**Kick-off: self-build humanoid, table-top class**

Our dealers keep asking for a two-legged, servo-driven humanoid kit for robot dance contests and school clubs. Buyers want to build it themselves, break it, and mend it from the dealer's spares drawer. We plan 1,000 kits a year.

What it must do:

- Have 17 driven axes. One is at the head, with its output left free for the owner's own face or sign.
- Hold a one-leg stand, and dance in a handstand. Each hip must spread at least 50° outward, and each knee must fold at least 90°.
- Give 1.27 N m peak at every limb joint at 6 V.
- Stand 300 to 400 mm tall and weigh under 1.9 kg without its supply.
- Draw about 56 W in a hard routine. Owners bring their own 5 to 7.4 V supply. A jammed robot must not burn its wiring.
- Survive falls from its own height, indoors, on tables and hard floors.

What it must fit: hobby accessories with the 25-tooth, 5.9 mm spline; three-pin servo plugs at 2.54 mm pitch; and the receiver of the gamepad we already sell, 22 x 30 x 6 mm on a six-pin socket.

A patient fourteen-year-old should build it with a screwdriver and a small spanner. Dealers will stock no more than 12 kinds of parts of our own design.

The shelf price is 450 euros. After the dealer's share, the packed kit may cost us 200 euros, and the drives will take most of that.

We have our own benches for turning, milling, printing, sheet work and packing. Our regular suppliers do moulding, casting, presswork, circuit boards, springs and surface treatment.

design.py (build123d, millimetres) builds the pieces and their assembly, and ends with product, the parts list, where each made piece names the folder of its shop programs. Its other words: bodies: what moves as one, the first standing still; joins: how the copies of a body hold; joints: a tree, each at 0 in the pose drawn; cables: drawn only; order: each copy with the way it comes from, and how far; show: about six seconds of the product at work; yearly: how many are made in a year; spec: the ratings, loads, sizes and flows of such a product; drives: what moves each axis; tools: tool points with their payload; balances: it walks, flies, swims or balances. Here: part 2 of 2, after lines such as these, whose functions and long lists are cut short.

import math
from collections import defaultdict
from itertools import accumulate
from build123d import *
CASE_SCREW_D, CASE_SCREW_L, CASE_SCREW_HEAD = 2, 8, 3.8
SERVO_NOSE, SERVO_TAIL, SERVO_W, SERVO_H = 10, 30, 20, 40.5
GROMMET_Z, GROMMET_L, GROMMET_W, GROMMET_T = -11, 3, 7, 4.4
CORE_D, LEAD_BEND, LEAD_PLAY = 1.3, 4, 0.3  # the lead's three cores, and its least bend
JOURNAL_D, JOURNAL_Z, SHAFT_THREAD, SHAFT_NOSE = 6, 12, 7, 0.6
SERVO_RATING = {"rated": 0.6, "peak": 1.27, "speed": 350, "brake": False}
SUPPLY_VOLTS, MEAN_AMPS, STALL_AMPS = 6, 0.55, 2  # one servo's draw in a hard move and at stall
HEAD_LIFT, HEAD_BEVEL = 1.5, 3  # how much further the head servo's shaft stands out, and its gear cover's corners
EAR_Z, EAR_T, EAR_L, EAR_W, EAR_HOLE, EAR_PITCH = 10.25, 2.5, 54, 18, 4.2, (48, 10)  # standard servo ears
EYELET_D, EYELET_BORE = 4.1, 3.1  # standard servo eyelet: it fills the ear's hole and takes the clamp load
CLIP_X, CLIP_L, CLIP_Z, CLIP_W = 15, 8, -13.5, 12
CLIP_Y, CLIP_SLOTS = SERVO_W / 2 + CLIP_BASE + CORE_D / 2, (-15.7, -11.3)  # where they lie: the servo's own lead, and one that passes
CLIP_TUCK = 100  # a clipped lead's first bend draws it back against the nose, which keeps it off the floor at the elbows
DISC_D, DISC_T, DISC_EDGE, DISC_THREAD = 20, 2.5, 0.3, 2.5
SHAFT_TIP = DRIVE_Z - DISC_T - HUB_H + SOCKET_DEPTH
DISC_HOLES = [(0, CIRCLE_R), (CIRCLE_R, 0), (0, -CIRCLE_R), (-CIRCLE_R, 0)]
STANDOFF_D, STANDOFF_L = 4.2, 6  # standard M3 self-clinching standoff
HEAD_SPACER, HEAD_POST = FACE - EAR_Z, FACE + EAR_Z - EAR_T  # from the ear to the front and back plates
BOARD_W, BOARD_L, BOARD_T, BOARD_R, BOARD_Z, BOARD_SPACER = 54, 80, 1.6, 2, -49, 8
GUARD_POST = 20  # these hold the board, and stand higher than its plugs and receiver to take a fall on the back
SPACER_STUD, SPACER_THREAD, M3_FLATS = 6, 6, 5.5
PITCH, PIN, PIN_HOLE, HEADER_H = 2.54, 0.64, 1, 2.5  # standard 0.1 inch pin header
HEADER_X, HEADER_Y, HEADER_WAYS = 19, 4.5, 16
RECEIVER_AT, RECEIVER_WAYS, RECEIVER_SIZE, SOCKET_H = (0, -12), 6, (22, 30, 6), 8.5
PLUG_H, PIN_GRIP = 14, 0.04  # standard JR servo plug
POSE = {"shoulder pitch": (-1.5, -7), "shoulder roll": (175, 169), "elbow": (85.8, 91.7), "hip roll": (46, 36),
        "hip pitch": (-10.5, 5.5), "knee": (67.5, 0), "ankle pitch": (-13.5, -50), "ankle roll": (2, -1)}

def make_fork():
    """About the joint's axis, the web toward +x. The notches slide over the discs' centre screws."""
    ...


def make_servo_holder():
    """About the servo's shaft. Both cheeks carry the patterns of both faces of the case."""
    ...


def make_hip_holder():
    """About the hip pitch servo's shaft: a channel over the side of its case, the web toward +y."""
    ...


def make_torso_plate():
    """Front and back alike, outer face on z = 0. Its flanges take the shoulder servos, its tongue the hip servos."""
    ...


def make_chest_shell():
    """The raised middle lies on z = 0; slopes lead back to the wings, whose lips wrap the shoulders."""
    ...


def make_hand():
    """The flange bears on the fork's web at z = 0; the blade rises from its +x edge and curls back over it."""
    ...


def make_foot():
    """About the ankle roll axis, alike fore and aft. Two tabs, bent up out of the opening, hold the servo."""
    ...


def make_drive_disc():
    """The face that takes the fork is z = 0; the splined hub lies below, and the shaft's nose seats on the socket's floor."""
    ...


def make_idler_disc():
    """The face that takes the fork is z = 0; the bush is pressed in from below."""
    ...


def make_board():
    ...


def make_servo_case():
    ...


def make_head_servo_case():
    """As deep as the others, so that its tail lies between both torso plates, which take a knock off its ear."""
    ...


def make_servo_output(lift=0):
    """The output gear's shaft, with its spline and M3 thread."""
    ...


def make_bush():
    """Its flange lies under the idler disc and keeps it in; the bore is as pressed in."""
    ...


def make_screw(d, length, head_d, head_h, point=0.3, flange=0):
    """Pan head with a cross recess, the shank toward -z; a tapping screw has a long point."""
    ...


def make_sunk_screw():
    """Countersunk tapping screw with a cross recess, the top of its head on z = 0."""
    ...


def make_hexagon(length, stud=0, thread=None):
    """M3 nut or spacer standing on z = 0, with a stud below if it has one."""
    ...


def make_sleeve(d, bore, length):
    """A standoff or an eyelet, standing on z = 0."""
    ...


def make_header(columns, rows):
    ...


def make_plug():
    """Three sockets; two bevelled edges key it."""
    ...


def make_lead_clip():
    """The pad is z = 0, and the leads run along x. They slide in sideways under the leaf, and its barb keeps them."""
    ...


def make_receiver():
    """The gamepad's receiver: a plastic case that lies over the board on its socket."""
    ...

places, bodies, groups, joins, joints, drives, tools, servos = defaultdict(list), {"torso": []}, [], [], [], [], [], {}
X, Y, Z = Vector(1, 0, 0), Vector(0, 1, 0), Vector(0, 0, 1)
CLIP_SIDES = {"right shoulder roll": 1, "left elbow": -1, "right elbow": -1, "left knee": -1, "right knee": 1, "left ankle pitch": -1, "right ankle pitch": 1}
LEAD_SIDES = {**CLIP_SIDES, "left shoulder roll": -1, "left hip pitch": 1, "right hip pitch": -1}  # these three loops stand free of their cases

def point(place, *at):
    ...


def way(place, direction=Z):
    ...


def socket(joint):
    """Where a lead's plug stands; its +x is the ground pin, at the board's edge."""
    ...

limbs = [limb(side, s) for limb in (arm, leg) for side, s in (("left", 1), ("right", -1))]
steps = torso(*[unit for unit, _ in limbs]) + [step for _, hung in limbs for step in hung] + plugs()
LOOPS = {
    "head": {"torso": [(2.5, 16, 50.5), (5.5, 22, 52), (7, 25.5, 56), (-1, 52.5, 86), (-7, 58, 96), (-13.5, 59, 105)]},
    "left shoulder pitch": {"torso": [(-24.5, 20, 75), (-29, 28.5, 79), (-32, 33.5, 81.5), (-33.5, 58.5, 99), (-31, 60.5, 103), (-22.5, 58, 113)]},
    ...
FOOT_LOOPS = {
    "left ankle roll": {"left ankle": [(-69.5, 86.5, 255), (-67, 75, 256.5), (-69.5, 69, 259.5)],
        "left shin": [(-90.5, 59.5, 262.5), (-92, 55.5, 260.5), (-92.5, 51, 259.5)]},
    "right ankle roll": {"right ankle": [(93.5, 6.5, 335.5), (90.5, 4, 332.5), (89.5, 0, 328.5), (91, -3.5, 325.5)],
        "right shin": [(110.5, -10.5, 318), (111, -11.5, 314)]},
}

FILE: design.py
def turn(at, heading, across, toward, radius, angle=90):
    """Three points along a ribbon's turn."""
    hub, axis = at + toward * radius, Axis((0, 0, 0), heading.cross(toward))
    return [(hub + (at - hub).rotate(axis, a), heading.rotate(axis, a), across.rotate(axis, a)) for a in (angle / 3, angle * 2 / 3, angle)]


def on_case(joint, course):
    """Points of a ribbon (place, heading, across) about a servo's shaft, as its body carries them."""
    body, seat = servos[joint]
    return [(body, point(seat, *at), way(seat, heading), way(seat, across)) for at, heading, across in course]


def through_clip(side, slot):
    return [(Vector(CLIP_X + end * CLIP_L / 2, side * CLIP_Y, slot), X, Z * side) for end in (-1, 1)]


def outlet(joint):
    """From the grommet a lead runs straight out, or bends toward the case's rear face. Where a fork swings past the nose,
    the lead turns aside within the fork's cheek, bevel and web, and a clip keeps it on the case"""
    course, side, edgewise = [(Vector(-SERVO_NOSE, 0, GROMMET_Z), -X, Y)], LEAD_SIDES.get(joint), LEAD_BEND + CORE_D
    if side or joint.endswith("shoulder pitch"):
        course += turn(*course[-1], -Z, LEAD_BEND, CLIP_TUCK if joint in CLIP_SIDES else 90)
    else:
        course.append((course[0][0] - X * GROMMET_L, -X, Y))
    if side:
        course += turn(*course[-1], Y * side, edgewise)
    if joint in CLIP_SIDES:
        course += turn(*course[-1], X, CLIP_Y - edgewise) + through_clip(side, CLIP_SLOTS[0])
    return on_case(joint, course)


def span(start, loop, end):
    """The points of a free loop between two that are held. The ribbon twists evenly on its way."""
    carriers = [name for name, spots in loop.items() for _ in spots]
    path = [start[1], *(Vector(spot) for spots in loop.values() for spot in spots), end[1]]
    chords = [b - a for a, b in zip(path, path[1:])]
    headings = [start[2], *((a * (b.length / a.length) + b * (a.length / b.length)).normalized() for a, b in zip(chords, chords[1:])), end[2]]
    across = [start[3]]
    for a, b in zip(headings, headings[1:]):
        across.append(across[-1] - (a + b) * (across[-1].dot(b) / (1 + a.dot(b))))
    twist = math.atan2(across[-1].cross(end[3]).dot(end[2]), across[-1].dot(end[3]))
    reach = list(accumulate(chord.length for chord in chords))
    turns = [twist * length / reach[-1] for length in reach]
    return [(name, p, h, a * math.cos(t) + h.cross(a) * math.sin(t)) for name, p, h, a, t in zip(carriers, path[1:], headings[1:], across[1:], turns)]


def lead(joint):
    """Three cores side by side: brown ground, red supply, orange signal. They spread to the plug's pitch."""
    course, plug = outlet(joint), socket(joint)
    if joint in FOOT_LOOPS:
        shin = joint.replace("roll", "pitch")
        clip = on_case(shin, through_clip(CLIP_SIDES[shin], CLIP_SLOTS[1]))
        course += span(course[-1], FOOT_LOOPS[joint], clip[0]) + clip
    end = ("torso", point(plug, 0, 0, PLUG_H), -way(plug), way(plug, X) * (PITCH / CORE_D))
    course += span(course[-1], LOOPS[joint], end) + [end]
    return [{"d": CORE_D, "finish": colour, "through": [[name, list(p + a * CORE_D * side), list(h)] for name, p, h, a in course]}
            for side, colour in ((1, "#5a1a12 plastic"), (0, "#c81e14 plastic"), (-1, "#f06a14 plastic"))]


def handstand(seconds, head, sway=0, lean=0, **legs):
    """One figure of the dance: axes from the standing pose, left and right. Both hands stay flat on heel and tip, while the torso
    sways sideways over them or leans about the shoulders; the legs keep the weight over the middle of the heels."""
    rolls = [sum(POSE["shoulder roll"]) / 2 + s * sway for s in (1, -1)]
    flat = POSE["shoulder roll"][0] + POSE["elbow"][0]
    angles = {"shoulder_pitch": (lean, lean), "shoulder_roll": rolls, "elbow": [flat - roll for roll in rolls], **legs}
    move = {f"{side} {name}": angle - drawn for name in POSE
            for side, drawn, angle in zip(("left", "right"), POSE[name], angles.get(name.replace(" ", "_"), (0, 0)))}
    return {"move": {**move, "head": head}, "seconds": seconds}


DANCE = [
    handstand(0.8, 70, hip_roll=(3, 3), hip_pitch=(-8, -8)),  # candle
    handstand(0.8, -70, hip_roll=(60, 60), ankle_pitch=(-45, -45), ankle_roll=(-28, -28)),  # splits
    handstand(0.7, 70, sway=8, hip_roll=(40, -5), hip_pitch=(-6, -6), ankle_roll=(22, -22)),  # swing to the left
    handstand(0.8, -70, sway=-8, hip_roll=(-5, 40), hip_pitch=(-6, -6), ankle_roll=(-22, 22)),  # and to the right
    handstand(1, 0, lean=20, hip_roll=(15, 15), hip_pitch=(60, 60), knee=(15, 15), ankle_pitch=(40, 40)),  # pike
    handstand(1.2, 70, lean=-15, hip_roll=(15, 15), hip_pitch=(-25, -25), knee=(70, 70), ankle_pitch=(-40, -40)),  # scorpion
    handstand(0.8, -70, hip_roll=(15, 15), hip_pitch=(25, -25), knee=(25, 10), ankle_pitch=(35, -20), ankle_roll=(15, -15)),  # scissors
    {"move": {joint["name"]: 0 for joint in joints}, "seconds": 0.9},
]

if __name__ == "__main__":
    def copies(piece, shape):
        return [place * shape for place in places[piece]]

    assembly = Compound(children=[
        *copies("Torso plate", make_torso_plate()),  # Torso plate
        *copies("Chest shell", make_chest_shell()),  # Chest shell
        *copies("Fork", make_fork()),  # Fork
        *copies("Servo holder", make_servo_holder()),  # Servo holder
        *copies("Hip holder", make_hip_holder()),  # Hip holder
        *copies("Hand", make_hand()),  # Hand
        *copies("Foot", make_foot()),  # Foot
        *copies("Drive disc", make_drive_disc()),  # Drive disc
        *copies("Idler disc", make_idler_disc()),  # Idler disc
        *copies("Controller board", make_board()),  # Controller board
        *copies("Servo case", make_servo_case()),  # Servo case
        *copies("Servo output", make_servo_output()),  # Servo output
        *copies("Head servo case", make_head_servo_case()),  # Head servo case
        *copies("Head servo output", make_servo_output(HEAD_LIFT)),  # Head servo output
        *copies("Idler bush", make_bush()),  # Idler bush
        *copies("Idler screw", make_screw(2.3, 6, 4.5, 1.9, 1.5, flange=7)),  # Idler screw
        *copies("Centre screw, thread lock", make_screw(3, 6, 5.6, 2.4)),  # Centre screw, thread lock
        *copies("Disc screw, thread lock", make_screw(2.5, 4, 5, 2.1)),  # Disc screw, thread lock
        *copies("Case screw", make_screw(CASE_SCREW_D, CASE_SCREW_L, CASE_SCREW_HEAD, 1.6, 1.6)),  # Case screw
        *copies("Hip nose screw", make_sunk_screw()),  # Hip nose screw
        *copies("Frame screw, thread lock", make_screw(3, 6, 5.6, 2.4)),  # Frame screw, thread lock
        *copies("Nut", make_hexagon(2.4)),  # Nut
        *copies("Head spacer", make_hexagon(HEAD_SPACER)),  # Head spacer
        *copies("Head post", make_hexagon(HEAD_POST, SPACER_STUD, SPACER_THREAD)),  # Head post
        *copies("Board spacer", make_hexagon(BOARD_SPACER, SPACER_STUD, SPACER_THREAD)),  # Board spacer
        *copies("Guard post", make_hexagon(GUARD_POST, SPACER_STUD, SPACER_THREAD)),  # Guard post
        *copies("Shell standoff", make_sleeve(STANDOFF_D, 3, STANDOFF_L)),  # Shell standoff
        *copies("Ear eyelet", make_sleeve(EYELET_D, EYELET_BORE, EAR_T)),  # Ear eyelet
        *copies("Servo header", make_header(3, HEADER_WAYS)),  # Servo header
        *copies("Receiver header", make_header(RECEIVER_WAYS, 1)),  # Receiver header
        *copies("Servo plug", make_plug()),  # Servo plug
        *copies("Lead clip", make_lead_clip()),  # Lead clip
        *copies("Receiver", make_receiver()),  # Receiver
    ])


def made(folder, material="aluminium 5052-H32"):
    return {"folder": folder, "material": material, "finish": "aluminium"}


def m3(start, end, male=False):
    return {"male": male, "d": 3, "pitch": 0.5, "from": [0, 0, start], "to": [0, 0, end]}


# Each servo is one bought unit: brushed motor, four spur stages, output bearings, potentiometer and bridge board
SERVO = "SR319 double-shaft 360 degree digital servo 40 x 20 x 40.5, 5 to 7.4 V, 1.27 N m, metal gears, potentiometer, lead"
HEAD_SERVO = "standard digital servo with ears 40 x 20 x 40.5, 5 to 7.4 V, 1.27 N m, metal gears, potentiometer, lead"
DISC_THREADS = [{"male": False, "d": DISC_THREAD, "pitch": 0.45, "from": [x, y, 0], "to": [x, y, -DISC_T]} for x, y in DISC_HOLES]

product = {
    "name": "17-axis biped humanoid robot kit",
    "yearly": 1000,
    "pieces": {
        "Torso plate": made("torso_plate"),
        "Chest shell": made("chest_shell"),
        "Fork": made("fork"),
        "Servo holder": made("servo_holder"),
        "Hip holder": made("hip_holder"),
        "Hand": made("hand"),
        "Foot": made("foot"),
        "Drive disc": {**made("drive_disc", "aluminium 6061-T6"), "threads": DISC_THREADS},
        "Idler disc": {**made("idler_disc", "aluminium 6061-T6"), "threads": DISC_THREADS},
        "Controller board": {"folder": "controller_board", "material": "FR4", "finish": "dark green plastic"},
        "Servo case": {"bought": SERVO, "finish": "black plastic", "material": "PA6-GF30", "grams": 61},
        "Servo output": {"bought": SERVO, "finish": "brass", "material": "brass C360", "grams": 2.5, "threads": [m3(SHAFT_TIP, SHAFT_TIP - SHAFT_THREAD)]},
        "Head servo case": {"bought": HEAD_SERVO, "finish": "black plastic", "material": "PA6-GF30", "grams": 61},
        "Head servo output": {"bought": HEAD_SERVO, "finish": "brass", "material": "brass C360", "grams": 2.5,
                              "threads": [m3(SHAFT_TIP + HEAD_LIFT, SHAFT_TIP + HEAD_LIFT - SHAFT_THREAD)]},
        "Idler bush": {"bought": "flanged plain bush 5 x 6 x 3.5", "finish": "black plastic", "material": "acetal (POM)", "grams": 0.1},
        "Idler screw": {"bought": "washer-head tapping screw 2.3 x 6", "finish": "nickel", "material": "cold-heading steel C10C", "grams": 0.5,
                        "threads": [{"male": True, "d": 2.3, "pitch": -0.8, "from": [0, 0, 0], "to": [0, 0, -6]}]},
        "Centre screw, thread lock": {"bought": "ISO7045 M3x6", "finish": "blackened steel"},
        "Disc screw, thread lock": {"bought": "ISO7045 M2.5x4", "finish": "nickel"},
        "Case screw": {"bought": "TAPPING 2x8", "finish": "nickel"},
        "Hip nose screw": {"bought": "countersunk tapping screw 2 x 8, cross recess", "finish": "nickel", "material": "cold-heading steel C10C", "grams": 0.2,
                           "threads": [{"male": True, "d": CASE_SCREW_D, "pitch": -0.9, "from": [0, 0, -1], "to": [0, 0, -CASE_SCREW_L]}]},
        "Frame screw, thread lock": {"bought": "ISO7045 M3x6", "finish": "nickel"},
        "Nut": {"bought": "ISO4032 M3", "finish": "nickel"},
        "Head spacer": {"bought": "hexagon spacer M3 x 10, female both ends", "finish": "brass", "material": "brass C360", "grams": 1.6, "threads": [m3(HEAD_SPACER, 0)]},
        "Head post": {"bought": "hexagon spacer M3 x 28, male and female", "finish": "brass", "material": "brass C360", "grams": 6,
                      "threads": [m3(HEAD_POST, HEAD_POST - SPACER_THREAD), m3(0, -SPACER_STUD, True)]},
        "Board spacer": {"bought": "hexagon spacer M3 x 8, male and female", "finish": "brass", "material": "brass C360", "grams": 1.7,
                         "threads": [m3(BOARD_SPACER, BOARD_SPACER - SPACER_THREAD), m3(0, -SPACER_STUD, True)]},
        "Guard post": {"bought": "hexagon spacer M3 x 20, male and female", "finish": "brass", "material": "brass C360", "grams": 4.4,
                       "threads": [m3(GUARD_POST, GUARD_POST - SPACER_THREAD), m3(0, -SPACER_STUD, True)]},
        "Shell standoff": {"bought": "STANDOFF M3x6", "finish": "nickel"},
        "Ear eyelet": {"bought": "servo mounting eyelet 3.1 x 4.1 x 2.5", "finish": "brass", "material": "brass C260", "grams": 0.1},
        "Servo header": {"bought": "pin header 3 x 16, 2.54 mm, 3 A a pin", "finish": "black plastic", "material": "brass C260", "grams": 3},
        "Receiver header": {"bought": "pin header 1 x 6, 2.54 mm", "finish": "black plastic", "material": "brass C260", "grams": 0.4},
        "Servo plug": {"bought": "JR servo plug, 3 pins, 2.54 mm, 3 A", "finish": "black plastic", "material": "PA6", "grams": 0.5},  # comes on the servo's lead
        "Lead clip": {"bought": "self-adhesive flat cable clip 8 x 12, nylon", "finish": "black plastic", "material": "PA6", "grams": 0.25},
        "Receiver": {"bought": "2.4 GHz gamepad receiver module, 3.3 V, 6-pin socket", "finish": "black plastic", "material": "ABS", "grams": 6},
    },
    "bodies": bodies,
    "joins": joins,
    "joints": joints,
    "drives": drives,
    "tools": tools,
    "balances": True,  # it walks and dances by stored moves, with no balance sensor
    # Servo rail: 5 to 7.4 V (rated at 6 V) from the owner's pack or supply, whose lead plugs into the board's keyed XT60 socket and is tied
    #   to a spare hole in the back plate. It draws 9.4 A in a hard move and 34 A with all servos at stall. The socket (60 A peak), a 40 A fuse,
    #   the 2 oz copper and the slide switch's four 60 A MOSFETs, which stop all drives, bear that; each two ways have a 2.6 A resettable fuse.
    # Logic rail: 3.3 V, 0.1 A, from the board's regulator on the servo rail or USB; it feeds the controller, memory and receiver.
    # Each servo holds its motor, bridge and potentiometer. Its three-core lead and 3 A plug go to its way in CHANNELS:
    #   the right limbs on one header, the left limbs and the head on the other. The kit has no battery, brakes or other sensors.
    "cables": [core for joint in LOOPS for core in lead(joint)],
    "order": groups + steps,
    "show": DANCE,
    "spec": {"grams": 1650, "volts": SUPPLY_VOLTS, "watts": round(len(drives) * MEAN_AMPS * SUPPLY_VOLTS),  # the draw in a hard move
             "loads": [{"joint": f"left {name}", "newton_metres": SERVO_RATING["peak"]} for name in POSE]},
}
